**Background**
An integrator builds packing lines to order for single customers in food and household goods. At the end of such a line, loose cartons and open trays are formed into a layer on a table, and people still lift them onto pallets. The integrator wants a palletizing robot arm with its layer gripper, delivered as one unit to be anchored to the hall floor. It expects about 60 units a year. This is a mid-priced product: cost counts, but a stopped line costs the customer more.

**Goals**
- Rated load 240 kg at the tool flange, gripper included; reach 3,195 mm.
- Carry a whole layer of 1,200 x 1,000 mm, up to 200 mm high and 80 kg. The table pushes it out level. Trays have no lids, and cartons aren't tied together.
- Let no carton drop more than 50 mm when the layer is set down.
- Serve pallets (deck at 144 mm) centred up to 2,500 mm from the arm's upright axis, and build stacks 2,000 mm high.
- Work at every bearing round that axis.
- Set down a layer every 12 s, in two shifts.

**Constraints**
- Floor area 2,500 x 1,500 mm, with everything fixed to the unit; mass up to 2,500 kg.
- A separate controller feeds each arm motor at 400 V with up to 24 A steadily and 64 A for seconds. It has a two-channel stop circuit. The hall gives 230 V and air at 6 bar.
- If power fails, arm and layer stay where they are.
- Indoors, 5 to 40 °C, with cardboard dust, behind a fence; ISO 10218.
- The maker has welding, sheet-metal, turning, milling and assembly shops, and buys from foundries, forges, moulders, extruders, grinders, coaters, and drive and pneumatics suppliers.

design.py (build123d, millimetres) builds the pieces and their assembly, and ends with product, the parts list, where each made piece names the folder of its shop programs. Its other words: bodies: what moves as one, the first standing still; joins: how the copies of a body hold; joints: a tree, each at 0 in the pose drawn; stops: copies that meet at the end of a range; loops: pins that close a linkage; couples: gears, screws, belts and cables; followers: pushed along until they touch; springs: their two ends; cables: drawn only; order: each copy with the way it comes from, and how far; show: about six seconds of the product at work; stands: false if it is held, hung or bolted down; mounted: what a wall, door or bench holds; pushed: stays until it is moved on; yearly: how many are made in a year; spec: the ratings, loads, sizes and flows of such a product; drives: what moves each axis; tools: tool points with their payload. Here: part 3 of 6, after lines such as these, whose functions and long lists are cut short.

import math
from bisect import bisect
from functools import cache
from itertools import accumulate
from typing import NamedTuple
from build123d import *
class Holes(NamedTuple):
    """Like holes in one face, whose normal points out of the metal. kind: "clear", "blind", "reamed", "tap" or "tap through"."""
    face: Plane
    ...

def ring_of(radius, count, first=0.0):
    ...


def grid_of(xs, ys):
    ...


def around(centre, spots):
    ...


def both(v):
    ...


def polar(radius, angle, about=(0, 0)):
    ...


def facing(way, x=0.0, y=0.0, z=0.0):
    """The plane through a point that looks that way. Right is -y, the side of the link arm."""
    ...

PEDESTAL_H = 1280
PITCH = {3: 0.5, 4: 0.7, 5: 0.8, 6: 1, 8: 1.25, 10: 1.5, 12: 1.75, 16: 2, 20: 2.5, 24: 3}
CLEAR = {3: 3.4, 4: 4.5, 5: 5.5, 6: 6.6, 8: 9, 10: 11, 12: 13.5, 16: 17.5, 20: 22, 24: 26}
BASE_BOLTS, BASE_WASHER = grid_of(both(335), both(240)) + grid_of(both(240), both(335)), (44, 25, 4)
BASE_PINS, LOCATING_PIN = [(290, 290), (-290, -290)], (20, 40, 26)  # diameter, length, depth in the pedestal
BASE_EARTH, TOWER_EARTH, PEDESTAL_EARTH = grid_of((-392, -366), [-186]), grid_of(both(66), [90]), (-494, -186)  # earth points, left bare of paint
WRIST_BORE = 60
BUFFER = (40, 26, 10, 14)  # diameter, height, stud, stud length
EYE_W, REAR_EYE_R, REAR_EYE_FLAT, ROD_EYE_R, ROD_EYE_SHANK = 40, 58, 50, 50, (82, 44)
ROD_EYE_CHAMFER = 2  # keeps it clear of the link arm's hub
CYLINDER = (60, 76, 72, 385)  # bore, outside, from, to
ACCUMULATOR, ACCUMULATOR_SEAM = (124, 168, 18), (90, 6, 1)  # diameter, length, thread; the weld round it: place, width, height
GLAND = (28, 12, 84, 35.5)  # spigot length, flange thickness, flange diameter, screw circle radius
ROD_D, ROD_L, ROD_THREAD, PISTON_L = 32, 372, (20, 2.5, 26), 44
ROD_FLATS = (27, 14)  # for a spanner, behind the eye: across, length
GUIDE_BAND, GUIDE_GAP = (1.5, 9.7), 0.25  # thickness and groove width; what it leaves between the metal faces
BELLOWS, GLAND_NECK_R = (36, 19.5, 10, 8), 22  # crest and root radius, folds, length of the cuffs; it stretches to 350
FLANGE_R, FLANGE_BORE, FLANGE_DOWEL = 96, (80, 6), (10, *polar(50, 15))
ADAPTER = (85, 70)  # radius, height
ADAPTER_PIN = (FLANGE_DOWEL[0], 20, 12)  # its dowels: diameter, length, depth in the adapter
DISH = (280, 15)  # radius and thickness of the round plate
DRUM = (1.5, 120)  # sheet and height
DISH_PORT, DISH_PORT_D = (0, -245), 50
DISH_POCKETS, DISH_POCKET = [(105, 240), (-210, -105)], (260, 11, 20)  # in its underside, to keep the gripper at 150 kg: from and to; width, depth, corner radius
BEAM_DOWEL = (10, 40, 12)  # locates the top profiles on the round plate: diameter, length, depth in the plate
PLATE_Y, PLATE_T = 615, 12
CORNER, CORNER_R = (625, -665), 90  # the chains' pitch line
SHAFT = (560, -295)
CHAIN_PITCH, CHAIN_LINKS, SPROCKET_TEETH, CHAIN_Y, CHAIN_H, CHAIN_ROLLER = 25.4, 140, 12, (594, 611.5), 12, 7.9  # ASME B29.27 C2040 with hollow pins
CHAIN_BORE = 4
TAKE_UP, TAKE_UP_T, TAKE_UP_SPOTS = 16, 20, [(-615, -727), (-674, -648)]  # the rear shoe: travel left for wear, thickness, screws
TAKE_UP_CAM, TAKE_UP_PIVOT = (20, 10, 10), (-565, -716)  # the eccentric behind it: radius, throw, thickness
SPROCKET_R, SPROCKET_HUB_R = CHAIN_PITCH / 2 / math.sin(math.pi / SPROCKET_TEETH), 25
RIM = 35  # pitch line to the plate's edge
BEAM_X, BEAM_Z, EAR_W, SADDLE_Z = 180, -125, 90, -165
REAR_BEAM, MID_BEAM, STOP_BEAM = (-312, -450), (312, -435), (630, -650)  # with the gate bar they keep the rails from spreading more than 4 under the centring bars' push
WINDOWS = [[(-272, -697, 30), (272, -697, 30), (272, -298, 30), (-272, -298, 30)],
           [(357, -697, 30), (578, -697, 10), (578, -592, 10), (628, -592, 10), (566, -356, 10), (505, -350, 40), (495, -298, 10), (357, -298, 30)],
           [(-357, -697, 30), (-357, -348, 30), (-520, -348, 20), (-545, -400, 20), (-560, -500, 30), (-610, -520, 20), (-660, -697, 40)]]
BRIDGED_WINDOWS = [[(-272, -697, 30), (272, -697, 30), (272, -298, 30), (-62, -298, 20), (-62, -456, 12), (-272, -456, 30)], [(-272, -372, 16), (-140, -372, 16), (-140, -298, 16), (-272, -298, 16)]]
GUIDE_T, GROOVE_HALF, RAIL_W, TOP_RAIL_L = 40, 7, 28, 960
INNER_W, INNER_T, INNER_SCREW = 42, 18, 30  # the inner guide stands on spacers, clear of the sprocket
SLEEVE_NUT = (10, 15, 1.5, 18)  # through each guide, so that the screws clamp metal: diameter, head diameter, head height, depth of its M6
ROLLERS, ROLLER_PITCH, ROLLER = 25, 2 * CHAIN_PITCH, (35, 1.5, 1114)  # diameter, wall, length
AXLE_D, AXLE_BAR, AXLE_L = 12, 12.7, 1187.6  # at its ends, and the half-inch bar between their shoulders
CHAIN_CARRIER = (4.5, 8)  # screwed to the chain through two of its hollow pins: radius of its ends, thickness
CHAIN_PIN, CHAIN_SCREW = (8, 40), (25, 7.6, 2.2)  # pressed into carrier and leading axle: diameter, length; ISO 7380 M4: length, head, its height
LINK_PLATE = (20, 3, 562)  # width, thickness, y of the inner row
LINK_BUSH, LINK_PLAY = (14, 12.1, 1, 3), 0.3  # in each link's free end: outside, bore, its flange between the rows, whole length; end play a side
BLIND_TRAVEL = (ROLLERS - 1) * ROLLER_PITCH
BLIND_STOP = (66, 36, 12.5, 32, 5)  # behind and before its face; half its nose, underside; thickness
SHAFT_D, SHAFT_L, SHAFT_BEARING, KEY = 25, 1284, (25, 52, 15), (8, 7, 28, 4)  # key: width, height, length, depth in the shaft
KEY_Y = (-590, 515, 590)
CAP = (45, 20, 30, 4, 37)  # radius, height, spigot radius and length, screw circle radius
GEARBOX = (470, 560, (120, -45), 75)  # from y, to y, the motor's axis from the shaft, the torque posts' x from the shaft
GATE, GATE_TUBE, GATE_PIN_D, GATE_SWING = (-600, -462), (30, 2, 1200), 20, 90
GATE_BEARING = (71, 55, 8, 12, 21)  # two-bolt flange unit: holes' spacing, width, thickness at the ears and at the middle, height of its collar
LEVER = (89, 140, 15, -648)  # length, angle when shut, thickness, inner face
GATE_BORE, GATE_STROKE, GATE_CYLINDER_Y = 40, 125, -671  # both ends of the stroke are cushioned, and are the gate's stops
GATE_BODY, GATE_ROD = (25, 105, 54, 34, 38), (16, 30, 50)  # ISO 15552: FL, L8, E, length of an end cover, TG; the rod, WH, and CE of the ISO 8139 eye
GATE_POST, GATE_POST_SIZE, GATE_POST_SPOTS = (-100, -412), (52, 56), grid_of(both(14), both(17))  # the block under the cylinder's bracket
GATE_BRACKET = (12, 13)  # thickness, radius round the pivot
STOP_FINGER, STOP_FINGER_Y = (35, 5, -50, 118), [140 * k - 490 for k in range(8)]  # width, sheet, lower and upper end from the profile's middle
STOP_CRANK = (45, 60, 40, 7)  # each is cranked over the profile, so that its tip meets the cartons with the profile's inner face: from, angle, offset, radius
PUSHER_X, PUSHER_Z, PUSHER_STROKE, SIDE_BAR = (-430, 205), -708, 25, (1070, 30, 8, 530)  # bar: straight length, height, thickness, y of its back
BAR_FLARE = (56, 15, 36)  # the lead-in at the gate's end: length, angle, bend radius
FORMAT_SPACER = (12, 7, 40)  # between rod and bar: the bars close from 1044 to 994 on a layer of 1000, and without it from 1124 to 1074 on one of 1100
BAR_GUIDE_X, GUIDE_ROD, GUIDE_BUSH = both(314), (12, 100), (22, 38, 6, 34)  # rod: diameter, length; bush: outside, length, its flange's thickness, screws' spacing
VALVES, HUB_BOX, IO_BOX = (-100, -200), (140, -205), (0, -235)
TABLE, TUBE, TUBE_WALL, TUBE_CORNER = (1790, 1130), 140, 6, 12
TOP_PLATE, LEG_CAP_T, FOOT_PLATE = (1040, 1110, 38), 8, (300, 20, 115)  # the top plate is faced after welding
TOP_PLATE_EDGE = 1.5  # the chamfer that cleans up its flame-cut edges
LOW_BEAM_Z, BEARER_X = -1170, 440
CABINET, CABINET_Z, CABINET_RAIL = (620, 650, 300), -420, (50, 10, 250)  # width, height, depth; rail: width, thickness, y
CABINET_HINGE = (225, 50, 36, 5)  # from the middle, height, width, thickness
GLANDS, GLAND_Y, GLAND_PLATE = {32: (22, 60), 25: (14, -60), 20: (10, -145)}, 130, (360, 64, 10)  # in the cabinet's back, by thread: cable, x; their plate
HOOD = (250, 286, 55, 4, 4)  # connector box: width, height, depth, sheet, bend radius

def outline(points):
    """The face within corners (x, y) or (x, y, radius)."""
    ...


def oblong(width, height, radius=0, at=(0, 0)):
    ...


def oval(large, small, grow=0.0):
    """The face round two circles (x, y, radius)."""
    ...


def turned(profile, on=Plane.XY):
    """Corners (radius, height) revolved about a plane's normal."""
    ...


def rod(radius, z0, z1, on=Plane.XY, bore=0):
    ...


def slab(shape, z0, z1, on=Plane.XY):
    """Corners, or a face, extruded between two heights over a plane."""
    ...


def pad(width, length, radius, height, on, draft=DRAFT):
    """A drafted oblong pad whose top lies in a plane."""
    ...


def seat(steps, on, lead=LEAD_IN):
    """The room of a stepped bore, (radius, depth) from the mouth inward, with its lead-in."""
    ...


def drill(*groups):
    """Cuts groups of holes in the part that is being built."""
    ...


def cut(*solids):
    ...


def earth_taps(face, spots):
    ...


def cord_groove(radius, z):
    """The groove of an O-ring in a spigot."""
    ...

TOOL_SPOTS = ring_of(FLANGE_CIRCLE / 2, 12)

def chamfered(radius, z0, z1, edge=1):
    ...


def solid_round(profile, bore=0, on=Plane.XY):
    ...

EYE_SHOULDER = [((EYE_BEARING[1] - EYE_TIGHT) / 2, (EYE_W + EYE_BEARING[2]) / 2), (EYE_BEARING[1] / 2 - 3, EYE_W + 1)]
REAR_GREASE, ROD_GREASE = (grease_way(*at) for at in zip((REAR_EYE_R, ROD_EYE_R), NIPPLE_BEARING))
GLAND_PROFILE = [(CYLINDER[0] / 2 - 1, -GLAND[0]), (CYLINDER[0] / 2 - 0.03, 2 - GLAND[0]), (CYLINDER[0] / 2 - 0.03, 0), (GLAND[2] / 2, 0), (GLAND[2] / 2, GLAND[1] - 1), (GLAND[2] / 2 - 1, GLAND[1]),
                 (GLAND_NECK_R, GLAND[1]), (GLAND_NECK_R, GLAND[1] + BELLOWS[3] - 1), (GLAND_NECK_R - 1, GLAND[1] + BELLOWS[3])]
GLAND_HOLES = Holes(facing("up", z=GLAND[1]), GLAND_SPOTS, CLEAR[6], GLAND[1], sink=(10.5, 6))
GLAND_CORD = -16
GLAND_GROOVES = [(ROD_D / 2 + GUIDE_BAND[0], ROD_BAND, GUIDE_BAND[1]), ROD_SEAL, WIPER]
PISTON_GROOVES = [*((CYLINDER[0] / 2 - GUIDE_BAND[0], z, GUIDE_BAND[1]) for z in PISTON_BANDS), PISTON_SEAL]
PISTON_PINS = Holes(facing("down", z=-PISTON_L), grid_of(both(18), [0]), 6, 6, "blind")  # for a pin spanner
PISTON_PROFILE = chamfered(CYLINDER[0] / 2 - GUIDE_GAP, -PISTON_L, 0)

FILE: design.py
ROD_PROFILE = [(ROD_THREAD[0] / 2 - 2, -ROD_THREAD[2]), (ROD_THREAD[0] / 2, 2 - ROD_THREAD[2]), (ROD_THREAD[0] / 2, 0), (ROD_D / 2 - 1, 0), (ROD_D / 2 - 0.03, 2)]
ROD_RELIEF = (8.2, 5)
PISTON_TAP = Holes(Plane.XY, [(0, 0)], ROD_THREAD[0], ROD_THREAD[2] + 4, "tap", drilled=ROD_THREAD[2] + 8)  # blind, so that no oil passes along the thread
ROD_EYE_TAP = Holes(facing("rear", -ROD_EYE_SHANK[0]), [(0, 0)], ROD_THREAD[0], ROD_THREAD[2] + 4, "tap", drilled=PISTON_TAP.drilled)


@cache
def make_gland():
    with BuildPart() as part:
        add(solid_round(GLAND_PROFILE))
        cut(seat([(ROD_D / 2 + GUIDE_GAP, 50)], facing("down", z=-GLAND[0])), cord_groove(CYLINDER[0] / 2, GLAND_CORD))
        cut(*(rod(floor, z, z + width) for floor, z, width in GLAND_GROOVES))
        drill(GLAND_HOLES)
    return part.part


@cache
def make_piston():
    with BuildPart() as part:
        add(solid_round(PISTON_PROFILE))
        cut(*(rod(CYLINDER[0] / 2, z, z + width, bore=floor) for floor, z, width in PISTON_GROOVES))
        drill(PISTON_TAP, PISTON_PINS)
    return part.part


@cache
def make_piston_rod():
    with BuildPart() as part:
        add(solid_round(ROD_PROFILE + [(r, ROD_L - z) for r, z in ROD_PROFILE[::-1]]))
        cut(rod(ROD_D / 2, -ROD_RELIEF[1], 0, bore=ROD_RELIEF[0]), rod(ROD_D / 2, ROD_L, ROD_L + ROD_RELIEF[1], bore=ROD_RELIEF[0]))
        cut(*(slab(oblong(10, ROD_D, 0, (x, 0)), ROD_L - ROD_FLATS[1], ROD_L) for x in both(ROD_FLATS[0] / 2 + 5)))
    return part.part


@cache
def make_u_cup(inner, outer, groove):
    """Its lips look along z, and are drawn into the faces that they press on."""
    width, middle = groove - 0.6, (inner + outer) / 2
    with BuildPart() as part:
        add(turned([(inner, 0), (outer, 0), (outer, width / 2), (outer + 0.3, width - 1), (outer - 0.8, width), (middle, width / 2), (inner + 0.8, width), (inner - 0.3, width - 1), (inner, width / 2)]))
    return part.part


def make_guide_band(floor, way):
    """way: 1 if it stands outward from its groove's floor."""
    return make_sleeve(*sorted((2 * floor, 2 * (floor + way * (GUIDE_BAND[0] - 0.02))), reverse=True), GUIDE_BAND[1] - 0.2)


@cache
def make_screw_in(size, length, flats, height, cap, reach=0):
    """A fitting: thread, hexagon, and a round cap (diameter, height); reach: of a plain nose beyond the thread."""
    with BuildPart() as part:
        with BuildSketch():
            RegularPolygon(flats / 2, 6, major_radius=False)
        extrude(amount=height)
        add([rod(size / 2, -length, 0), solid_round(chamfered(cap[0] / 2, height, height + cap[1]))])
        if reach:
            add(solid_round(chamfered(size / 2 - 1, -reach, 0)))
    return part.part


def rod_eye_face():
    with BuildSketch() as sketch:
        Circle(ROD_EYE_R)
        Rectangle(*ROD_EYE_SHANK, align=(Align.MAX, Align.CENTER))
        fillet(sketch.vertices().group_by(Axis.X)[1], 16)
    return sketch.sketch.face()


@cache
def make_rod_eye():
    with BuildPart() as part:
        extrude(rod_eye_face(), EYE_W / 2, both=True)
        chamfer(part.edges().group_by(Axis.Z)[-1], ROD_EYE_CHAMFER)
        cut(seat(EYE_SHOULDER, facing("up", z=EYE_W / 2)))
        drill(ROD_EYE_TAP, ROD_GREASE)
    return part.part


@cache
def make_accumulator():
    r, length, (seam, width, height) = ACCUMULATOR[0] / 2, ACCUMULATOR[1], ACCUMULATOR_SEAM
    with BuildPart() as part:
        add(turned([(0, 12), (r, 12, r - 4), (r, seam - width / 2), (r + 2 * height, seam, 4), (r, seam + width / 2), (r, length, r - 4), (0, length)]))
        add([rod(ACCUMULATOR[2] / 2, -16, 0), rod(20, length - 8, length + 16)])
        with BuildSketch():
            RegularPolygon(19, 6)
        extrude(amount=18)
        cut(turned([(0, 18), (r - 6, 18, r - 10), (r - 6, length - 6, r - 10), (0, length - 6)]), rod(4, -16, 20))
    return part.part


@cache
def make_gauge():
    with BuildPart() as part:
        add(solid_round([(6, -12), (6, 0), (10, 0), (10, 8), (32, 8), (32, 28), (34, 28), (34, 34)]))
        cut(rod(29, 30, 32), rod(27.5, 32, 34))
    return part.part


@cache
def make_gauge_dial():
    with BuildPart() as part:
        add(rod(29, 30, 32))
        with PolarLocations(24, 11, -45, 297):
            cut(slab(oblong(6, 1), 31.5, 32))
        add(slab([(-6, -2), (21, -8), (-5, 3)], 32, 33))
    return part.part


@cache
def make_fill_valve():
    with BuildPart() as part:
        add(solid_round([(6, -12), (6, 0), (13, 0), (13, 14), (11, 16)]))
    return part.part


@cache
def make_bellows(length):
    """One cuff grips the gland's neck, the other the rod."""
    crest, root, folds, cuff = BELLOWS
    zigzag = [(GLAND_NECK_R + 2.4, 0), (GLAND_NECK_R + 2.4, cuff), *((crest if k % 2 else root, cuff + (length - 2 * cuff) * k / (2 * folds)) for k in range(1, 2 * folds)),
              (ROD_D / 2 + 2.5, length - cuff), (ROD_D / 2 + 2.5, length)]
    with BuildPart() as part:
        add(turned(zigzag + [(r - 3, z) for r, z in zigzag[::-1]]))
    return part.part


@cache
def make_buffer():
    with BuildPart() as part:
        add(turned([(0, -BUFFER[3]), (BUFFER[2] / 2, -BUFFER[3]), (BUFFER[2] / 2, 0), (BUFFER[0] / 2, 0), (BUFFER[0] / 2, BUFFER[1], 4), (0, BUFFER[1])]))
    return part.part


# ================================================================ gripper; flat parts are built in their own XY, which is the gripper's XZ
@cache
def half_track(take_up):
    """One end of the chains' way: its lower corner, the bearing of the slant's normal, and where corner, slant, sprocket and half the top end."""
    corner = (CORNER[0] - take_up, CORNER[1])
    slant = math.degrees(math.atan2(SHAFT[1] - corner[1], SHAFT[0] - corner[0]) - math.acos((CORNER_R - SPROCKET_R) / math.dist(SHAFT, corner)))
    run = math.dist(polar(CORNER_R, slant, corner), polar(SPROCKET_R, slant, SHAFT))
    return corner, slant, list(accumulate([CORNER_R * math.radians(90 + slant), run, SPROCKET_R * math.radians(90 - slant), SHAFT[0]]))


TRACK = half_track(0)[2]
RAIL_MID = GROOVE_HALF + RAIL_W / 2


def track_marks(take_up=0):
    """Where the four bends begin and end, and the whole length."""
    rear = half_track(take_up)[2]
    return [0, *TRACK[:3], *(TRACK[3] + rear[3] - s for s in (*rear[2::-1], 0, take_up - 2 * CORNER[0]))]


def track(s, out=0.0, take_up=0):
    """The point of the chains' way at s from the start of the front lower corner, or so far outside it."""
    side = 1 if s <= TRACK[3] else -1
    corner, slant, ends = half_track(take_up * (side < 0))
    s = s if side > 0 else TRACK[3] + ends[3] - s
    if s <= 0:
        x, z = corner[0] + s, corner[1] - CORNER_R - out
    elif s <= ends[0]:
        x, z = polar(CORNER_R + out, math.degrees(s / CORNER_R) - 90, corner)
    elif s <= ends[1]:
        x, z = polar(s - ends[0], slant + 90, polar(CORNER_R + out, slant, corner))
    elif s <= ends[2]:
        x, z = polar(SPROCKET_R + out, slant + math.degrees((s - ends[1]) / SPROCKET_R), SHAFT)
    else:
        x, z = SHAFT[0] - s + ends[2], SHAFT[1] + SPROCKET_R + out
    return side * x, z


def track_edges(s0, s1, out, take_up=0):
    cuts, edges = [s0, *(s for s in track_marks(take_up) if s0 < s < s1), s1], []
    for a, b in zip(cuts, cuts[1:]):
        p, q, r = (track(s, out, take_up) for s in (a, (a + b) / 2, b))
        edges.append(Edge.make_line(p, r) if math.dist(p, q) + math.dist(q, r) - math.dist(p, r) < 1e-6 else Edge.make_three_point_arc(p, q, r))
    return edges


def track_face(out, take_up=0):
    return Face(Wire(track_edges(0, track_marks(take_up)[-1], out, take_up)))


def track_strip(s0, s1, inner, outer, take_up=0):
    face = Face(Wire([*track_edges(s0, s1, inner, take_up), *track_edges(s0, s1, outer, take_up), *(Edge.make_line(track(s, inner, take_up), track(s, outer, take_up)) for s in (s0, s1))]))
    return face if face.normal_at().Z > 0 else -face


def axle_spots(lead=0.0):
    """The rollers' centres, a link's length apart, with the leading one at s = lead."""
    spots, s = [track(lead)], lead
    while len(spots) < ROLLERS:
        s += ROLLER_PITCH
        for _ in range(12):
            s += ROLLER_PITCH - math.dist(track(s), spots[-1])
        spots.append(track(s))
    return spots


class Guide(NamedTuple):
    """One wall of the groove in which the axles run; both walls go all the way, for the blind is pushed open."""
    start: float
    end: float
    side: int  # 1 outside the pitch line, -1 inside
    screws: tuple
    width: float = RAIL_W
    thick: float = GUIDE_T
    screw_line: float = RAIL_MID

GUIDES = {"Corner guide": Guide(0, TRACK[0] + 70, 1, (25, 115, 205)), "Corner shoe": Guide(-30, TRACK[0] + 30, -1, (0, TRACK[0])),
          "Upper guide": Guide(TRACK[0] + 70, TRACK[3] - TOP_RAIL_L / 2, 1, (275, 385, 495, 640)),
          "Inner guide": Guide(TRACK[0] + 30, TRACK[3] - TOP_RAIL_L / 2, -1, (230, 350, 470, 670), INNER_W, INNER_T, INNER_SCREW),
          "Bottom rail": Guide(-2 * CORNER[0], 0, 1, tuple(230 * k - 1200 for k in range(6))),
          "Hold-down rail": Guide(-1150, -30, -1, tuple(340 * k - 1110 for k in range(4))),
          "Top rail": Guide(TRACK[3] - TOP_RAIL_L / 2, TRACK[3] + TOP_RAIL_L / 2, 1, tuple(TRACK[3] + x for x in (-430, -300, 0, 300, 430)))}
AT_BOTH_ENDS = ("Corner guide", "Upper guide")


def guide_holes(name):
    guide = GUIDES[name]
    return Holes(facing("up", z=guide.thick / 2), [track(s, guide.side * guide.screw_line) for s in guide.screws], SLEEVE_NUT[0], guide.thick)


def guide_face(name):
    guide = GUIDES[name]
    with BuildSketch() as sketch:
        add(track_strip(guide.start, guide.end, guide.side * GROOVE_HALF, guide.side * (GROOVE_HALF + guide.width)))
        with Locations(SHAFT):
            Circle(SPROCKET_HUB_R + 2, mode=Mode.SUBTRACT)
    return sketch.sketch.face()


@cache
def make_guide(name):
    with BuildPart() as part:
        extrude(guide_face(name), GUIDES[name].thick / 2, both=True)
        drill(guide_holes(name))
    return part.part


def sleeve_tap(length):
    return Holes(facing("down", z=-length), [(0, 0)], 6, SLEEVE_NUT[3], "tap")


@cache
def make_sleeve_nut(length):
    with BuildPart() as part:
        add(solid_round([(SLEEVE_NUT[0] / 2 - 0.5, -length), (SLEEVE_NUT[0] / 2, 0.5 - length), (SLEEVE_NUT[0] / 2, 0), (SLEEVE_NUT[1] / 2, 0), (SLEEVE_NUT[1] / 2, SLEEVE_NUT[2])]))
        drill(sleeve_tap(length))
    return part.part


TAKE_UP_SLOTS = around((TAKE_UP - TAKE_UP_CAM[1], 0), TAKE_UP_SPOTS)


@cache
def make_take_up_shoe():
    """Slides on its screws to tighten the chain, and stands against the eccentric."""
    *_, start, end, _ = track_marks(TAKE_UP)
    with BuildPart() as part:
        with BuildSketch():
            add(track_strip(start - 30, end + 30, -GROOVE_HALF, -GROOVE_HALF - INNER_W, TAKE_UP))
            with Locations(*TAKE_UP_SLOTS):
                SlotCenterToCenter(2 * TAKE_UP_CAM[1], CLEAR[6], mode=Mode.SUBTRACT)
        extrude(amount=TAKE_UP_T)
    return part.part


TAKE_UP_CAM_HOLE = Holes(facing("up", z=TAKE_UP_CAM[2]), [(0, 0)], CLEAR[8], TAKE_UP_CAM[2])


@cache
def make_take_up_cam():
    radius, throw, thick = TAKE_UP_CAM
    with BuildPart() as part:
        add(rod(radius, 0, thick, facing("up", throw)))
        drill(TAKE_UP_CAM_HOLE)
    return part.part


BLIND_STOP_SPOTS = [(side * x, z) for name, side in (("Corner guide", -1), ("Bottom rail", 1)) for x, z in guide_holes(name).spots[:1]]


@cache
def make_blind_stop():
    """Stands across the groove at the rear corner; the leading axle meets it if it overruns the shut floor."""
    behind, before, nose, under, thick = BLIND_STOP
    with BuildPart() as part:
        with BuildSketch():
            with Locations(track(-BLIND_TRAVEL - AXLE_D / 2)):
                add(outline([(-behind, -under, 6), (before, -under, 6), (before, -nose, 4), (0, -nose, 2), (0, nose, 4), (-behind, nose, 10)]))
            with Locations(*BLIND_STOP_SPOTS):
                Circle(SLEEVE_NUT[0] / 2 + 0.1, mode=Mode.SUBTRACT)
        extrude(amount=thick)
    return part.part


GUIDE_SPOTS = [(side * x, z) for name in GUIDES for side in ((1, -1) if name in AT_BOTH_ENDS else (1,)) for x, z in guide_holes(name).spots] + around((0, -2 * RAIL_MID), guide_holes("Top rail").spots)
SHAFTS = [(-SHAFT[0], SHAFT[1]), SHAFT]
BEAM_SPOTS = [spot for x in both(BEAM_X) for spot in around((x, BEAM_Z), grid_of(both(20), both(20)))] + [spot for at in (REAR_BEAM, MID_BEAM, STOP_BEAM) for spot in around(at, grid_of([0], both(20)))]
CAP_SPOTS, PUSHER_SPOTS, POST_SPOTS = ring_of(CAP[4], 4), grid_of(both(18), [0]), [(GEARBOX[3], -32), (GEARBOX[3] + 75, -32)]
VALVE_SPOTS, HUB_SPOTS, IO_SPOTS = grid_of(both(30), [0]), grid_of(both(68), [0]), grid_of(both(122), (-15, 45))
GATE_SPOTS, BUSH_SPOTS, CARRIER_SPOTS = grid_of([0], both(GATE_BEARING[0] / 2)), grid_of(both(GUIDE_BUSH[3] / 2), [0]), grid_of(both(CHAIN_PITCH / 2), [0])
EAR_SPOTS = [spot for x in both(BEAM_X) for spot in around((x, BEAM_Z), grid_of([0], both(20)))]
COUNTERSINK = 13.6


def plate_face(near):
    """A side plate as the laser cuts it."""
    top, inner, outer = BEAM_Z + 40, BEAM_X - EAR_W / 2, BEAM_X + EAR_W / 2
    edge = track(TRACK[3], RIM)[1]
    ear = [(outer + 60, edge - 20), (outer + 60, edge), (outer, edge, 40), (outer, top, 16), (inner, top, 16), (inner, SADDLE_Z, 24)]
    with BuildSketch() as sketch:
        add([track_face(RIM), outline(ear + [(-x, *rest) for x, *rest in ear[::-1]])])
        add([outline(window) for window in (BRIDGED_WINDOWS + WINDOWS[1:] if near else WINDOWS)], mode=Mode.SUBTRACT)
        with Locations(*SHAFTS):
            Circle(CAP[2] + 0.2, mode=Mode.SUBTRACT)
        with Locations(GATE):
            Circle(GATE_PIN_D / 2 + 2, mode=Mode.SUBTRACT)
    return sketch.sketch.face()


def plate_holes(near):
    face = facing("up", z=PLATE_T)
    small = [spot for x in PUSHER_X for spot in around((x, PUSHER_Z), PUSHER_SPOTS)] + (around(VALVES, VALVE_SPOTS) + around(HUB_BOX, HUB_SPOTS) if near else around(IO_BOX, IO_SPOTS))
    small += [spot for x in BAR_GUIDE_X for spot in around((x, PUSHER_Z), BUSH_SPOTS)]
    return [Holes(face, TAKE_UP_SPOTS + EAR_SPOTS + [spot for at in SHAFTS for spot in around(at, CAP_SPOTS)] + around(GATE_POST, GATE_POST_SPOTS) * near, 6, PLATE_T, "tap through"),
            Holes(face, small, 5, PLATE_T, "tap through"), Holes(face, [TAKE_UP_PIVOT, *around(GATE, GATE_SPOTS)], 8, PLATE_T, "tap through"),
            Holes(face, BEAM_SPOTS + around(SHAFTS[0], POST_SPOTS) * (not near), CLEAR[8], PLATE_T), Holes(face, around(track(0), CARRIER_SPOTS), 9, PLATE_T),  # the chain screws' way in
            Holes(face, grid_of(PUSHER_X + BAR_GUIDE_X, [PUSHER_Z]), GUIDE_ROD[0] + 1, PLATE_T)]


def guide_screw_holes(near):
    """Countersunk from the outside."""
    return Holes(facing("up", z=PLATE_T) if near else facing("down"), [(x, z if near else -z) for x, z in GUIDE_SPOTS], CLEAR[6], PLATE_T)


@cache
def make_side_plate(near):
    sunk = guide_screw_holes(near)
    with BuildPart() as part:
        extrude(plate_face(near), PLATE_T, dir=(0, 0, 1))
        drill(*plate_holes(near))
        with Locations(sunk.face), Locations(*sunk.spots):
            CounterSinkHole(sunk.d / 2, COUNTERSINK / 2, counter_sink_angle=90)
    return part.part


def profile_cores(width):
    return grid_of(both(20) if width > 40 else [0], both(20))


def profile_face(width):
    """Light aluminium T-slot profile on the 40 grid, slot 8, 80 high."""
    slot = outline([(-4, 1), (-4, -4), (-9, -4, 1), (-9, -9, 1), (-6, -12, 1), (6, -12, 1), (9, -9, 1), (9, -4, 1), (4, -4), (4, 1)])
    with BuildSketch() as sketch:
        RectangleRounded(width, 80, 4)
        with Locations(*[Pos(x, side * 40) * Rot(0, 0, 90 - 90 * side) for x, _ in profile_cores(width)[::2] for side in (1, -1)],
                       *[Pos(side * width / 2, y) * Rot(0, 0, -90 * side) for y in both(20) for side in (1, -1)]):
            add(slot, mode=Mode.SUBTRACT)
        with Locations(*profile_cores(width)):
            Circle((8 - PITCH[8]) / 2, mode=Mode.SUBTRACT)
        with GridLocations(width - 12, 68, 2, 2):
            RectangleRounded(7, 7, 1.5, mode=Mode.SUBTRACT)
        if width > 40:
            RectangleRounded(29, 29, 2, mode=Mode.SUBTRACT)
            with PolarLocations(27.25, 4):
                RectangleRounded(20.5, 19, 2, mode=Mode.SUBTRACT)
        else:
            RectangleRounded(35, 19, 2, mode=Mode.SUBTRACT)
    return sketch.sketch.face()


def beam_taps(width):
    return [Holes(facing(way, z=side * PLATE_Y), profile_cores(width), 8, 24, "tap") for way, side in (("up", 1), ("down", -1))]


HANGER_HOLES = [Holes(facing("left", y=40), grid_of([20], both(45)) + grid_of([-20], both(205)), CLEAR[8], 80),
                Holes(facing("left", y=40), [(0, 0)], BEAM_DOWEL[0], BEAM_DOWEL[1] - BEAM_DOWEL[2], "reamed through")]


@cache
def make_beam(width):
    with BuildPart() as part:
        extrude(profile_face(width), PLATE_Y, both=True)
        drill(*(g._replace(kind="flat") for g in beam_taps(width)), *HANGER_HOLES * (width > 40))
    return part.part


@cache
def make_slot_nut(thread):
    with BuildPart() as part:
        add(slab([(-3.8, -1), (-3.8, -4), (-6.8, -4), (-6.8, -8), (-3.8, -11), (3.8, -11), (6.8, -8), (6.8, -4), (3.8, -4), (3.8, -1)], -11, 11, facing("right")))
        cut(rod(thread / 2, -12, 0))
    return part.part


ADAPTER_PROFILE = [*chamfered(ADAPTER[0], -ADAPTER[1], 0), (FLANGE_BORE[0] / 2 - 0.03, 0), (FLANGE_BORE[0] / 2 - 0.03, 4), (FLANGE_BORE[0] / 2 - 1, 5)]
ADAPTER_DOWELS = grid_of([0], both(44))
ADAPTER_HOLES = [Holes(facing("up"), TOOL_SPOTS, CLEAR[12], ADAPTER[1]), Holes(facing("up"), [FLANGE_DOWEL[1:]], ADAPTER_PIN[0], ADAPTER_PIN[2], "reamed", drilled=ADAPTER_PIN[2]),
                 Holes(facing("down", z=-ADAPTER[1]), ADAPTER_DOWELS, ADAPTER_PIN[0], ADAPTER_PIN[2], "reamed", drilled=ADAPTER_PIN[2])]
DISH_Z = -ADAPTER[1] - DISH[1]
HANGER_SPOTS = [(side * (BEAM_X + x), y) for side in both(1) for x, y in HANGER_HOLES[0].spots]
DISH_HOLES = {"flange": Holes(facing("down"), TOOL_SPOTS, CLEAR[12], DISH[1]), "beam": Holes(facing("down"), HANGER_SPOTS, 8, DISH[1], "tap through"),
              "dowel": Holes(facing("down"), [*grid_of(both(BEAM_X), [0]), *ADAPTER_DOWELS], BEAM_DOWEL[0], DISH[1], "reamed through")}
DRUM_SCREWS = [10 + 60 * k for k in range(6)]
DISH_RIM_TAPS = [Holes(Plane((*polar(DISH[0], a), DISH[1] / 2), (0, 0, 1), polar(1, a)), [(0, 0)], 5, 12, "tap") for a in DRUM_SCREWS]


@cache
def make_adapter():
    with BuildPart() as part:
        add(solid_round(ADAPTER_PROFILE, WRIST_BORE / 2))
        drill(*ADAPTER_HOLES)
    return part.part


def dish_face():
    with BuildSketch() as sketch:
        Circle(DISH[0])
        Circle(WRIST_BORE / 2, mode=Mode.SUBTRACT)
        with Locations(DISH_PORT):
            Circle(DISH_PORT_D / 2, mode=Mode.SUBTRACT)
    return sketch.sketch.face()


@cache
def make_adapter_plate():
    width, depth, corner = DISH_POCKET
    with BuildPart() as part:
        extrude(dish_face(), DISH[1])
        for y0, y1 in DISH_POCKETS:
            cut(slab(oblong(width, y1 - y0, corner, (0, (y0 + y1) / 2)), 0, depth))
        drill(*DISH_HOLES.values(), *DISH_RIM_TAPS)
    return part.part


DRUM_R = DISH[0] + 0.2
DRUM_HOLES = [Holes(g.face.offset(DRUM_R + DRUM[0] - DISH[0]), g.spots, CLEAR[5], DRUM[0] + 1) for g in DISH_RIM_TAPS]


@cache
def make_hose_drum():
    with BuildPart() as part:
        add(rod(DRUM_R + DRUM[0], 0, DRUM[1], bore=DRUM_R))
        drill(*DRUM_HOLES)
    return part.part


@cache
def make_roller():
    with BuildPart() as part:
        add(rod(ROLLER[0] / 2, *both(ROLLER[2] / 2), bore=ROLLER[0] / 2 - ROLLER[1]))
    return part.part


@cache
def make_roller_bearing():
    """A moulded plain bearing, pressed into the tube's end and loose on the axle."""
    with BuildPart() as part:
        add(solid_round([(ROLLER[0] / 2 - ROLLER[1] - 1, -16), (ROLLER[0] / 2 - ROLLER[1], -14), (ROLLER[0] / 2 - ROLLER[1], 0), (ROLLER[0] / 2, 0), (ROLLER[0] / 2, 2), (9, 4.5)], AXLE_BAR / 2 + 0.2))
    return part.part


def mirrored(end):
    """The profile of a bar from that of its upper end."""
    return [(r, -z) for r, z in end[::-1]] + end


LINK_SEAT = (AXLE_D / 2 + 0.02, LINK_PLATE[2] + 2 * LINK_PLATE[1] + 2)  # radius, and where it ends
LEAD_AXLE_L = 2 * (CHAIN_Y[0] - CHAIN_CARRIER[1])


def axle_end(length):
    return [(AXLE_BAR / 2, LINK_PLATE[2]), (LINK_SEAT[0], LINK_PLATE[2]), LINK_SEAT, (AXLE_D / 2 - 0.03, LINK_SEAT[1] + 1), (AXLE_D / 2 - 0.03, length / 2 - 1), (AXLE_BAR / 2 - 0.5, length / 2)]


@cache
def make_axle():
    with BuildPart() as part:
        add(solid_round(mirrored(axle_end(AXLE_L))))
    return part.part


CHAIN_PIN_SEAT = CHAIN_PIN[1] - CHAIN_CARRIER[1] + 1
LEAD_AXLE_HOLES = [Holes(facing(way, z=side * LEAD_AXLE_L / 2), [(0, 0)], CHAIN_PIN[0], CHAIN_PIN_SEAT, "reamed", drilled=CHAIN_PIN_SEAT) for way, side in (("up", 1), ("down", -1))]


@cache
def make_lead_axle():
    with BuildPart() as part:
        add(solid_round(mirrored(axle_end(LEAD_AXLE_L))))
        drill(*LEAD_AXLE_HOLES)
    return part.part


CARRIER_HOLES = [Holes(facing("up", z=CHAIN_CARRIER[1]), spots, d, CHAIN_CARRIER[1], kind) for spots, d, kind in (([(0, 0)], CHAIN_PIN[0], "reamed through"), (CARRIER_SPOTS, CHAIN_BORE, "tap through"))]


@cache
def make_chain_carrier():
    """No higher than the axle's journal, so that it runs in the same groove."""
    end, thick = CHAIN_CARRIER
    with BuildPart() as part:
        with BuildSketch():
            add([oval((0, 0, AXLE_D / 2), (*spot, end)) for spot in CARRIER_SPOTS])
        extrude(amount=thick, dir=(0, 0, 1))
        drill(*CARRIER_HOLES)
    return part.part


@cache
def make_chain_screw():
    length, head, height = CHAIN_SCREW
    with BuildPart() as part:
        add(solid_round([(CHAIN_BORE / 2 - 0.4, -length), (CHAIN_BORE / 2, 0.4 - length), (CHAIN_BORE / 2, 0), (head / 2, 0), (head / 2, height, 2)]))
        with BuildSketch(Plane.XY.offset(height)):
            RegularPolygon(1.25, 6, major_radius=False)
        extrude(amount=-1.5, mode=Mode.SUBTRACT)
    return part.part


LINK_PLATE_HOLES = [Holes(facing("up", z=LINK_PLATE[1] / 2), [(x, 0)], d, LINK_PLATE[1], "reamed through") for x, d in ((0, AXLE_D), (ROLLER_PITCH, LINK_BUSH[0]))]


@cache
def make_blind_link():
    """Tight on its own axle, and bushed on the one before."""
    with BuildPart() as part:
        extrude(outline(oblong(ROLLER_PITCH + LINK_PLATE[0], LINK_PLATE[0], LINK_PLATE[0] / 2, (ROLLER_PITCH / 2, 0))), LINK_PLATE[1] / 2, both=True)
        drill(*LINK_PLATE_HOLES)
    return part.part


@cache
def make_link_bush():
    """z from the middle of its link, toward its flange. It ends inside the link, clear of the axle's shoulder, so that the flanges alone set the end play."""
    (outside, bore, flange, length), (width, thick, _) = LINK_BUSH, LINK_PLATE
    end = thick / 2 + flange - length
    with BuildPart() as part:
        add(solid_round([(outside / 2 - 0.3, end), (outside / 2 + 0.02, end + 0.3), (outside / 2 + 0.02, thick / 2), (width / 2, thick / 2), (width / 2, thick / 2 + flange)], bore / 2))
    return part.part


CARRIER_PINS = around(track(0), CARRIER_SPOTS)
CHAIN_ROLLERS = [CARRIER_PINS[1], *(track(track_marks(TAKE_UP)[-1] * (k + 0.5) / CHAIN_LINKS, 0, TAKE_UP) for k in range(1, CHAIN_LINKS - 1)), CARRIER_PINS[0]]


@cache
def make_chain():
    """The side plates are drawn as two bands, and only the two pins that take the blind along are drawn hollow."""
    half = (CHAIN_Y[1] - CHAIN_Y[0]) / 2
    with BuildPart() as part:
        with BuildSketch(Plane.XY.offset(-half), Plane.XY.offset(half - 4)):
            add(track_face(CHAIN_H / 2, TAKE_UP))
            add(track_face(-CHAIN_H / 2, TAKE_UP), mode=Mode.SUBTRACT)
        extrude(amount=4, dir=(0, 0, 1))
        with Locations(*CHAIN_ROLLERS):
            Cylinder(CHAIN_ROLLER / 2, 2 * half - 8)
        cut(*(rod(CHAIN_BORE / 2 + 0.04, -half, half, facing("up", *spot)) for spot in CARRIER_PINS))
    return part.part


def keyed_bore(z0, z1):
    return [rod(SHAFT_D / 2 + 0.02, z0, z1), slab(oblong(SHAFT_D / 2 + KEY[1] - KEY[3] + 0.3, KEY[0] + 0.04, 0, ((SHAFT_D / 2 + KEY[1] - KEY[3] + 0.3) / 2, 0)), z0, z1)]


SPROCKET_GRUB = Holes(facing("front", SPROCKET_HUB_R, 0, -18), [(0, 0)], 6, 10, "flat")


@cache
def make_sprocket():
    with BuildPart() as part:
        with BuildSketch():
            Circle(SPROCKET_R + 4.5)
            with PolarLocations(SPROCKET_R, SPROCKET_TEETH):
                add(outline([(-9.2, 0, CHAIN_ROLLER / 2 + 2), (8, -11), (8, 11)]), mode=Mode.SUBTRACT)
        extrude(amount=3.5, both=True)
        add(rod(SPROCKET_HUB_R, -30, -3.5))
        cut(*keyed_bore(-30, 4))
        drill(SPROCKET_GRUB)
    return part.part


def key_face():
    return outline(oblong(KEY[0], KEY[2], KEY[0] / 2))


@cache
def make_key():
    with BuildPart() as part:
        extrude(key_face(), KEY[1])
    return part.part


KEY_SEATS = [facing("front", SHAFT_D / 2 - KEY[3], 0, -y) for y in KEY_Y]
SHAFT_SEAT_R = SHAFT_BEARING[0] / 2 + 0.005
SHAFT_END = [(SHAFT_D / 2 - 0.01, PLATE_Y + PLATE_T - 1), (SHAFT_SEAT_R, PLATE_Y + PLATE_T), (SHAFT_SEAT_R, SHAFT_L / 2 - 1), (SHAFT_D / 2 - 0.3, SHAFT_L / 2)]
SPROCKET_SPACER = (28, 25.2, PLATE_Y + PLATE_T - sum(CHAIN_Y) / 2 - 3.5)  # from a keyed sprocket to the bearing, which is pressed up to it


@cache
def make_chain_shaft():
    with BuildPart() as part:
        add(solid_round(mirrored(SHAFT_END)))
        cut(*(slab(key_face(), 0, KEY[1], at) for at in KEY_SEATS))
    return part.part


CAP_PROFILE = [(CAP[2] - 0.5, -CAP[3]), (CAP[2], 0.5 - CAP[3]), (CAP[2], 0), (CAP[0], 0), (CAP[0], CAP[1] - 1), (CAP[0] - 1, CAP[1])]
CAP_STEPS = [(SHAFT_BEARING[1] / 2, CAP[3] + SHAFT_BEARING[2]), (20, CAP[3] + SHAFT_BEARING[2] + 1.5)]
CAP_HOLES = Holes(facing("up", z=CAP[1]), CAP_SPOTS, CLEAR[6], CAP[1], sink=(11, 9))


@cache
def make_bearing_cap():
    with BuildPart() as part:
        add(solid_round(CAP_PROFILE))
        cut(seat(CAP_STEPS, facing("down", z=-CAP[3]), 0.5))
        drill(CAP_HOLES)
    return part.part


@cache
def make_sleeve(outside, bore, length):
    with BuildPart() as part:
        add(rod(outside / 2, 0, length, bore=bore / 2))
    return part.part


GATE_BEARING_HOLES = Holes(facing("up", z=GATE_BEARING[2]), GATE_SPOTS, CLEAR[8], GATE_BEARING[2])
GATE_GRUB = Holes(facing("front", 16, 0, GATE_BEARING[4] - 4.5), [(0, 0)], 5, 7, "flat", (0, 1))


@cache
def make_gate_bearing():
    _, width, ear, middle, _ = GATE_BEARING
    with BuildPart() as part:
        with BuildSketch():
            add([oval((0, 0, width / 2), (*spot, 10)) for spot in GATE_SPOTS])
        extrude(amount=ear, dir=(0, 0, 1))
        add(rod(width / 2 - 2, 0, middle))
        cut(rod(14.03, 0, middle), rod(19.03, 2, middle - 2))
        drill(GATE_BEARING_HOLES)
    return part.part


@cache
def make_gate_bearing_ring():
    with BuildPart() as part:
        add([rod(14, 1, GATE_BEARING[4]), rod(19, 2.05, GATE_BEARING[3] - 2.05), rod(16, GATE_BEARING[3] + 0.5, GATE_BEARING[4])])
        cut(rod(GATE_PIN_D / 2, 0, GATE_BEARING[4]))
        drill(GATE_GRUB)
    return part.part


GEARBOX_L = GEARBOX[1] - GEARBOX[0]
GEARBOX_TAPS = Holes(facing("down"), [(x, -y) for x, y in POST_SPOTS], 8, 20, "flat")
POST_L = PLATE_Y - GEARBOX[1]
GEARBOX_POST, BOX_SPACER = (20, 10, POST_L), (12, 8, HOOD[2] - HOOD[3])


@cache
def make_gearbox():
    with BuildPart() as part:
        add(slab([(-45, 45, 20), (-45, -50, 20), (70, -100, 20), (175, -100, 12), (175, 10, 12), (50, 45, 20)], 0, GEARBOX_L))
        cut(rod(20.04, 0, GEARBOX_L), rod(30, 20, GEARBOX_L - 20))
        drill(GEARBOX_TAPS)
    return part.part


@cache
def make_gearbox_sleeve():
    with BuildPart() as part:
        add([rod(20, 0, GEARBOX_L), rod(29, 20.1, GEARBOX_L - 20.1)])
        cut(*keyed_bore(0, GEARBOX_L))
    return part.part


@cache
def make_blind_motor():
    with BuildPart() as part:
        add(slab(oblong(86, 86, 12, GEARBOX[2]), GEARBOX_L, GEARBOX_L + 170))
        add(rod(12, 43, 68, facing("front", GEARBOX[2][0], GEARBOX[2][1], GEARBOX_L + 140)))
    return part.part


def box_section(side, wall, corner):
    with BuildSketch() as sketch:
        RectangleRounded(side, side, corner)
        RectangleRounded(side - 2 * wall, side - 2 * wall, corner - wall, mode=Mode.SUBTRACT)
    return sketch.sketch.face()


@cache
def make_gate_tube(side, wall, length):
    with BuildPart() as part:
        extrude(box_section(side, wall, 2 * wall), length / 2, both=True)
    return part.part


GATE_COLLAR = PLATE_Y - GATE_TUBE[2] / 2 - 2.3
GATE_PIN_END = -LEVER[3] + LEVER[2] + 2 - GATE_TUBE[2] / 2
GATE_PIN_PROFILE = [(11.8, -25), (12.8, -24), (12.8, 0), (15, 0), (15, GATE_COLLAR), (GATE_PIN_D / 2 - 0.03, GATE_COLLAR), (GATE_PIN_D / 2 - 0.03, GATE_PIN_END - 1), (GATE_PIN_D / 2 - 1, GATE_PIN_END)]
GATE_PIN_HOLE = Holes(facing("left", 0, GATE_PIN_D / 2, GATE_PIN_END - 2 - LEVER[2] / 2), [(0, 0)], 6, GATE_PIN_D, "reamed through")
GATE_GROOVE = (GATE_PIN_D / 2 - 1, *(PLATE_Y + PLATE_T + GATE_GRUB.face.origin.Z - GATE_TUBE[2] / 2 + z for z in both(2.6)))  # takes the bearing's set screw, so that the gate bar ties the side plates
LEVER_HUB_R = 20
LEVER_HOLES = [Holes(facing("up", z=LEVER[2]), [(0, 0)], GATE_PIN_D, LEVER[2], "reamed through"), Holes(facing("up", z=LEVER[2]), [(LEVER[0], 0)], 10, LEVER[2], "tap through"),
               Holes(facing("left", 0, LEVER_HUB_R, LEVER[2] / 2), [(0, 0)], 6, 2 * LEVER_HUB_R, "reamed through")]


@cache
def make_gate_pin():
    with BuildPart() as part:
        add(solid_round(GATE_PIN_PROFILE))
        cut(rod(GATE_PIN_D, *GATE_GROOVE[1:], bore=GATE_GROOVE[0]))
        drill(GATE_PIN_HOLE)
    return part.part


def lever_face():
    return oval((0, 0, LEVER_HUB_R), (LEVER[0], 0, 13))


@cache
def make_gate_lever():
    with BuildPart() as part:
        extrude(lever_face(), LEVER[2], dir=(0, 0, 1))
        drill(*LEVER_HOLES)
    return part.part


STOP_FINGER_HOLES = Holes(facing("up", z=STOP_FINGER[1]), grid_of(both(20), [0]), CLEAR[6], STOP_FINGER[1])
BAR_PUSHER_HOLES, BAR_GUIDE_HOLES = (Holes(facing("up", z=SIDE_BAR[2]), grid_of(xs, [0]), CLEAR[6], SIDE_BAR[2]) for xs in (PUSHER_X, BAR_GUIDE_X))


@cache
def make_stop_finger():
    """x upward from the profile's middle, z outward from its outer face."""
    (width, sheet, low, top), (start, angle, offset, radius) = STOP_FINGER, STOP_CRANK
    end, shift = start + offset / math.tan(math.radians(angle)), sheet * math.tan(math.radians(angle / 2))
    with BuildPart() as part:
        add(slab([(low, 0), (start, 0, radius), (end, -offset, radius + sheet), (top, -offset), (top, sheet - offset), (end + shift, sheet - offset, radius), (start + shift, sheet, radius + sheet), (low, sheet)],
                 *both(width / 2), facing("right")))
        drill(STOP_FINGER_HOLES)
    return part.part


def side_bar_outline():
    (length, _, thick, _), (flare, angle, radius) = SIDE_BAR, BAR_FLARE
    tip = polar(flare, 180 + angle, (-length / 2, 0))
    return [(length / 2, 0), (length / 2, thick), (-length / 2 - thick * math.tan(math.radians(angle / 2)), thick, radius + thick), polar(thick, 90 + angle, tip), tip, (-length / 2, 0, radius)]


@cache
def make_side_bar():
    """z from its back toward the layer."""
    with BuildPart() as part:
        add(slab(side_bar_outline(), *both(SIDE_BAR[1] / 2), facing("right")))
        with Locations(BAR_GUIDE_HOLES.face), Locations(*BAR_PUSHER_HOLES.spots, *BAR_GUIDE_HOLES.spots):
            CounterSinkHole(BAR_GUIDE_HOLES.d / 2, COUNTERSINK / 2, counter_sink_angle=90)
    return part.part


GUIDE_ROD_TAP, GUIDE_BUSH_HOLES = Holes(facing("down"), [(0, 0)], 6, 15, "tap"), Holes(facing("up", z=GUIDE_BUSH[2]), BUSH_SPOTS, CLEAR[5], GUIDE_BUSH[2])


@cache
def make_guide_rod():
    with BuildPart() as part:
        add(solid_round(chamfered(GUIDE_ROD[0] / 2 - 0.02, 0, GUIDE_ROD[1], 0.5)))
        drill(GUIDE_ROD_TAP)
    return part.part


@cache
def make_guide_bush():
    """Takes the centring bar's side loads off the cylinders; z from the side plate inward."""
    outside, length, flange, spacing = GUIDE_BUSH
    with BuildPart() as part:
        extrude(outline(oblong(spacing + 12, outside + 1, 5)), flange)
        add(rod(outside / 2, flange, length))
        cut(seat([(GUIDE_ROD[0] / 2, length)], facing("up", z=length), 0.5))
        drill(GUIDE_BUSH_HOLES)
    return part.part


def bearing_to(a, b):
    return math.degrees(math.atan2(b[1] - a[1], b[0] - a[0]))


# the cylinder's pivot lies its extended length from the lever's tip with the gate shut, and its closed length from it with the gate open
GATE_CLOSED = GATE_BODY[0] + GATE_BODY[1] + GATE_STROKE + GATE_ROD[1] + GATE_ROD[2]
GATE_EXTENDED = GATE_CLOSED + GATE_STROKE
LEVER_TIP, OPEN_TIP = (polar(LEVER[0], LEVER[1] - turn, GATE) for turn in (0, GATE_SWING))
TIP_CHORD = math.dist(LEVER_TIP, OPEN_TIP)
GATE_PIVOT = polar(GATE_EXTENDED, bearing_to(LEVER_TIP, OPEN_TIP) - math.degrees(math.acos((GATE_EXTENDED ** 2 + TIP_CHORD ** 2 - GATE_CLOSED ** 2) / (2 * GATE_EXTENDED * TIP_CHORD))), LEVER_TIP)
GATE_POST_L = -GATE_CYLINDER_Y - 8 - GATE_BRACKET[0] - PLATE_Y - PLATE_T
GATE_POST_HOLES, GATE_BRACKET_HOLES = (Holes(facing("up", z=thick), GATE_POST_SPOTS, CLEAR[6], thick) for thick in (GATE_POST_L, GATE_BRACKET[0]))
GATE_PIVOT_TAP = Holes(GATE_BRACKET_HOLES.face, [(GATE_PIVOT[0] - GATE_POST[0], GATE_PIVOT[1] - GATE_POST[1])], 10, GATE_BRACKET[0], "tap through")


@cache
def make_cylinder_post():
    with BuildPart() as part:
        extrude(outline(oblong(*GATE_POST_SIZE)), GATE_POST_L)
        drill(GATE_POST_HOLES)
    return part.part


@cache
def make_cylinder_bracket():
    (width, height), (thick, radius), (x, y) = GATE_POST_SIZE, GATE_BRACKET, GATE_PIVOT_TAP.spots[0]
    with BuildPart() as part:
        extrude(outline([*oblong(width, height, 4), (x - radius, y + radius, radius - 1), (x - radius, y - radius, radius - 1)]), thick)
        drill(GATE_BRACKET_HOLES, GATE_PIVOT_TAP)
    return part.part


@cache
def make_shoulder_screw():
    with BuildPart() as part:
        add(solid_round([(5, -14), (5, 0), (5.98, 0), (5.98, 16), (9, 16), (9, 25)]))
        with BuildSketch(Plane.XY.offset(25)):
            RegularPolygon(3, 6, major_radius=False)
        extrude(amount=-5, mode=Mode.SUBTRACT)
    return part.part


GATE_TUBE_ENDS = (GATE_BODY[0] + GATE_BODY[3], GATE_BODY[0] + GATE_BODY[1] + GATE_STROKE - GATE_BODY[3])
GATE_PORTS = (GATE_TUBE_ENDS[0] - GATE_BODY[3] / 2, GATE_TUBE_ENDS[1] + GATE_BODY[3] / 2)


@cache
def make_gate_cylinder():
    """Tube, end covers, tie rods and a rear eye; x from the eye."""
    (_, _, side, cover, ties), (rear, front), along = GATE_BODY, GATE_TUBE_ENDS, facing("front")
    with BuildPart() as part:
        add([slab(oblong(side, side, 6), x, x + cover, along) for x in (rear - cover, front)])
        add([rod(GATE_BORE / 2 + 2.5, rear, front, along), rod(17.5, front + cover, front + cover + 20, along)])
        for y, z in grid_of(both(ties / 2), both(ties / 2)):
            add([rod(4, rear, front, facing("front", 0, y, z)), rod(5.5, front + cover, front + cover + 4, facing("front", 0, y, z))])
        add(slab(oblong(50, 26, 12, (12, 0)), -7.8, 7.8))
        add([rod(6, side / 2, 40, facing("left", x)) for x in GATE_PORTS])
        cut(rod(GATE_BORE / 2, rear, front, along), rod(GATE_ROD[0] / 2 + 0.04, front, front + cover + 20, along), rod(6.03, -8, 8))
    return part.part


@cache
def make_gate_rod():
    """Piston, rod, lock nut and rod eye; x from the eye."""
    (d, _, eye), (rear, front) = GATE_ROD, GATE_TUBE_ENDS
    with BuildPart() as part:
        add([rod(GATE_BORE / 2 - 0.05, rear - GATE_CLOSED, front - GATE_EXTENDED, facing("front")), rod(d / 2, front - GATE_EXTENDED, -eye, facing("front"))])
        add([rod(7.5, -eye, -12, facing("front")), rod(15, -7.8, 7.8)])
        with BuildSketch(facing("rear", -eye)):
            RegularPolygon(9.5, 6, major_radius=False)
        extrude(amount=6)
        cut(rod(6.03, -8, 8))
    return part.part


PUSHER_L = 52
PUSHER_HOLES = Holes(facing("up", z=PUSHER_L), PUSHER_SPOTS, CLEAR[5], PUSHER_L)
PUSHER_REACH = PLATE_Y + PLATE_T - SIDE_BAR[3] - FORMAT_SPACER[2]
PUSHER_TAP = Holes(facing("down", z=-PUSHER_REACH), [(0, 0)], 6, 14, "flat")


@cache
def make_pusher():
    """Compact cylinder, bore 20; z from its mounting face outward."""
    with BuildPart() as part:
        add([slab(oblong(47, 36, 5), 0, PUSHER_L), rod(5, 18, 30, facing("left", z=40))])
        cut(rod(10, 12, 22 + PUSHER_STROKE), rod(5.03, 0, 12))
        drill(PUSHER_HOLES)
    return part.part


@cache
def make_pusher_rod():
    with BuildPart() as part:
        add([rod(5, -PUSHER_REACH, 12 + PUSHER_STROKE), rod(9.97, 12 + PUSHER_STROKE, 22 + PUSHER_STROKE)])
        drill(PUSHER_TAP)
    return part.part


VALVE_HOLES, HUB_HOLES, IO_HOLES = (Holes(facing("up", z=8), spots, CLEAR[5], 8) for spots in (VALVE_SPOTS, HUB_SPOTS, [(x, -z) for x, z in IO_SPOTS]))


@cache
def make_valve_block():
    with BuildPart() as part:
        add(slab(oblong(76, 96, 4, (0, -25)), 0, 8))
        with Locations(*grid_of(both(11), [-25])):
            add([slab(oblong(20, 92, 2), 8, 44), rod(6, 44, 56, facing("up", y=-14)), rod(6, 44, 56, facing("up", y=14))])
        drill(VALVE_HOLES)
    return part.part


@cache
def make_sensor_hub():
    with BuildPart() as part:
        add([slab(oblong(152, 40, 4), 0, 8), slab(oblong(122, 40, 4), 8, 30)])
        with Locations(*grid_of((-45, -15, 15, 45), [0])):
            add(rod(7, 30, 42))
        drill(HUB_HOLES)
    return part.part


@cache
def make_io_box():
    with BuildPart() as part:
        add([slab(oblong(264, 90, 6, (0, -15)), 0, 8), slab(oblong(224, 190, 10, (0, 30)), 0, 84), slab(oblong(228, 194, 12, (0, 30)), 72, 90)])
        cut(slab(oblong(218, 184, 7, (0, 30)), 3, 87))
        drill(IO_HOLES)
    return part.part


# ================================================================ pedestal
LEG_X, LEG_Y = (TABLE[0] - TUBE) / 2, (TABLE[1] - TUBE) / 2
FRAME_TOP, FOOT_TOP = -TOP_PLATE[2], FOOT_PLATE[1] - PEDESTAL_H
TUBE_LENGTHS = {"Leg": FRAME_TOP - LEG_CAP_T - FOOT_TOP, "Side beam": TABLE[0] - 2 * TUBE, "Cross beam": TABLE[1] - 2 * TUBE}
TOP_PLATE_OUTLINE = oblong(*TOP_PLATE[:2], 10)
TOP_PLATE_HOLES = [Holes(facing("up"), BASE_BOLTS, 24, TOP_PLATE[2], "tap through"), Holes(facing("up"), BASE_PINS, 20, 27, "reamed", drilled=27), earth_taps(facing("up"), [PEDESTAL_EARTH])]
ANCHOR_SPOTS = grid_of(both(FOOT_PLATE[2]), both(FOOT_PLATE[2]))
RAIL_SPAN = (LOW_BEAM_Z, FRAME_TOP - 30)
CABINET_SCREW_Z = both(CABINET[1] / 2 - 110)
RAIL_HOLES = Holes(facing("up", z=CABINET_RAIL[1]), grid_of([CABINET_Z + z for z in CABINET_SCREW_Z], [0]), 8, CABINET_RAIL[1], "tap through")
TUBE_VENT = Holes(facing("right", y=-TUBE / 2), [(0, 0)], 6, TUBE_WALL + 1)  # lets the hot air out in welding


@cache
def make_frame_tube(name):
    with BuildPart() as part:
        extrude(box_section(TUBE, TUBE_WALL, TUBE_CORNER), TUBE_LENGTHS[name] / 2, both=True)
        drill(TUBE_VENT)
    return part.part


@cache
def make_top_plate():
    with BuildPart() as part:
        add(slab(TOP_PLATE_OUTLINE, FRAME_TOP, 0))
        chamfer(part.edges().filter_by(Plane.XY), TOP_PLATE_EDGE)
        drill(*TOP_PLATE_HOLES)
    return part.part


@cache
def make_foot_plate():
    with BuildPart() as part:
        with BuildSketch():
            RectangleRounded(FOOT_PLATE[0], FOOT_PLATE[0], 30)
            with Locations(*ANCHOR_SPOTS):
                Circle(CLEAR[20] / 2, mode=Mode.SUBTRACT)
        extrude(amount=FOOT_PLATE[1])
    return part.part

@cache
def make_leg_cap():
    with BuildPart() as part:
        extrude(outline(oblong(TUBE - 1, TUBE - 1, TUBE_CORNER)), LEG_CAP_T)
    return part.part


@cache
def make_gusset(width, height, thick):
    with BuildPart() as part:
        extrude(outline([(14, 0), (width, 0), (width, 14), (14, height), (0, height), (0, 14)]), thick / 2, both=True)
    return part.part


@cache
def make_cabinet_rail():
    with BuildPart() as part:
        extrude(outline(oblong(RAIL_SPAN[1] - RAIL_SPAN[0], CABINET_RAIL[0], 0, (sum(RAIL_SPAN) / 2, 0))), CABINET_RAIL[1])
        drill(RAIL_HOLES)
    return part.part


@cache
def make_anchor():
    """What stands above the floor of a bonded anchor: stud, washer and nut."""
    with BuildPart() as part:
        add([rod(10, -FOOT_PLATE[1], 40), rod(18.5, 0, 3)])
        with BuildSketch(Plane.XY.offset(3)):
            RegularPolygon(15, 6, major_radius=False)
        extrude(amount=18)
    return part.part


CABINET_HOLES = Holes(facing("up", z=1.5), grid_of(both(CABINET_RAIL[2]), CABINET_SCREW_Z), CLEAR[8], 1.5)
GLAND_TAPS = {size: Holes(facing("down", x, GLAND_Y), [(0, 0)], size, GLAND_PLATE[2], "tap through", fine=1.5) for size, (_, x) in GLANDS.items()}
CABINET_UNITS, CABINET_UNIT_Y = {32: (90, 180, 170), 25: (60, 125, 125), 20: (90, 90, 110)}, -80  # what stands under each gland: width, height, depth
GEAR_TAPS = Holes(facing("up", z=16), around((0, -90), grid_of(both(190), both(130))), 6, 12, "flat")
GEAR_HOLES = Holes(GEAR_TAPS.face.offset(2.5), GEAR_TAPS.spots, CLEAR[6], 2.5)
LOCK_TAP = Holes(facing("up", 40 - CABINET[0] / 2, 0, CABINET[2] - 20), [(0, 0)], 8, 12, "flat")
HINGE_FACES = [facing("front", CABINET[0] / 2, y, LOCK_TAP.face.origin.Z) for y in both(CABINET_HINGE[0])]
HINGE_HOLES = Holes(facing("up", z=CABINET_HINGE[3]), grid_of(both(15), both(11)), CLEAR[5], CABINET_HINGE[3])
CASE_HINGE_TAPS, DOOR_HINGE_TAPS = ([Holes(face, [(x, y) for x, y in HINGE_HOLES.spots if y * side > 0], 5, 5, "tap through") for face in HINGE_FACES] for side in (-1, 1))


def tapped_strips(groups):
    """Behind the sheet, for the hinges' screws."""
    add([slab(oblong(CABINET_HINGE[1], 12, 0, (0, g.spots[0][1])), -g.depth, -1, g.face) for g in groups])
    drill(*groups)


@cache
def make_cabinet():
    """A wall enclosure with a louvred filter in each side; z from its back."""
    width, height, depth = CABINET
    with BuildPart() as part:
        add(slab(oblong(width, height, 4), 0, depth - 20))
        for side in (1, -1):
            vent = Plane((side * width / 2, height / 2 - 110, depth / 2 - 10), (0, 1, 0), (side, 0, 0))
            add(pad(150, 140, 6, 10, vent.offset(10), 20))
            cut(*(slab(oblong(7, 118, 0, (13 * k, 0)), -2, 11, vent) for k in range(-4, 5)))
        cut(slab(oblong(width - 3, height - 3, 2.5), 1.5, depth))
        add([slab(oblong(52, 30, 0, (-13, 0)), -LOCK_TAP.depth, 0, LOCK_TAP.face), slab(oblong(*GLAND_PLATE[:2], 6, (0, GLAND_Y)), 1, GLAND_PLATE[2])])
        drill(CABINET_HOLES, LOCK_TAP, *GLAND_TAPS.values())
        with Locations(*GEAR_TAPS.spots):
            add(rod(7, 1, GEAR_TAPS.face.origin.Z))
        drill(GEAR_TAPS)
        tapped_strips(CASE_HINGE_TAPS)
    return part.part


@cache
def make_cabinet_door():
    width, height, depth = CABINET
    with BuildPart() as part:
        add(slab(oblong(width, height, 4), depth - 20, depth))
        chamfer(part.edges().group_by(Axis.Z)[-1], 1)
        cut(slab(oblong(width - 3, height - 3, 2.5), depth - 20, depth - 1.5))
        add(rod(11, 0, 20, LOCK_TAP.face))
        cut(rod(CLEAR[LOCK_TAP.d] / 2, 0, 20, LOCK_TAP.face))
        tapped_strips(DOOR_HINGE_TAPS)
    return part.part


@cache
def make_door_hinge():
    """Both leaves and the knuckle in one."""
    _, height, width, thick = CABINET_HINGE
    with BuildPart() as part:
        extrude(outline(oblong(height, width, 4)), thick)
        add(rod(thick, *both(height / 2), facing("front", z=thick + 1)))
        drill(HINGE_HOLES)
    return part.part


@cache
def make_cable_gland(size):
    """Its cap nut is drawn tight on the cable."""
    with BuildPart() as part:
        add(make_screw_in(size, GLAND_PLATE[2], size + 5, 6, (size + 3, 22)))
        cut(rod(GLANDS[size][0] / 2, -GLAND_PLATE[2], 30))
    return part.part


@cache
def make_door_lock():
    with BuildPart() as part:
        add([rod(13, 0, 6), rod(LOCK_TAP.d / 2, -30, 0)])
        cut(slab(oblong(4, 14), 2, 6))
    return part.part


@cache
def make_cabinet_gear():
    """The cabinet's mounting plate with the blind's drive, the 24 V supply, and the safety relay with its two contactors."""
    with BuildPart() as part:
        add(slab(oblong(420, 300, 4, (0, -90)), -GEAR_HOLES.depth, 0, GEAR_HOLES.face))
        for size, (width, height, depth) in CABINET_UNITS.items():
            add(slab(oblong(width, height, 4, (GLANDS[size][1], CABINET_UNIT_Y)), 0, depth, GEAR_HOLES.face))
        drill(GEAR_HOLES)
    return part.part
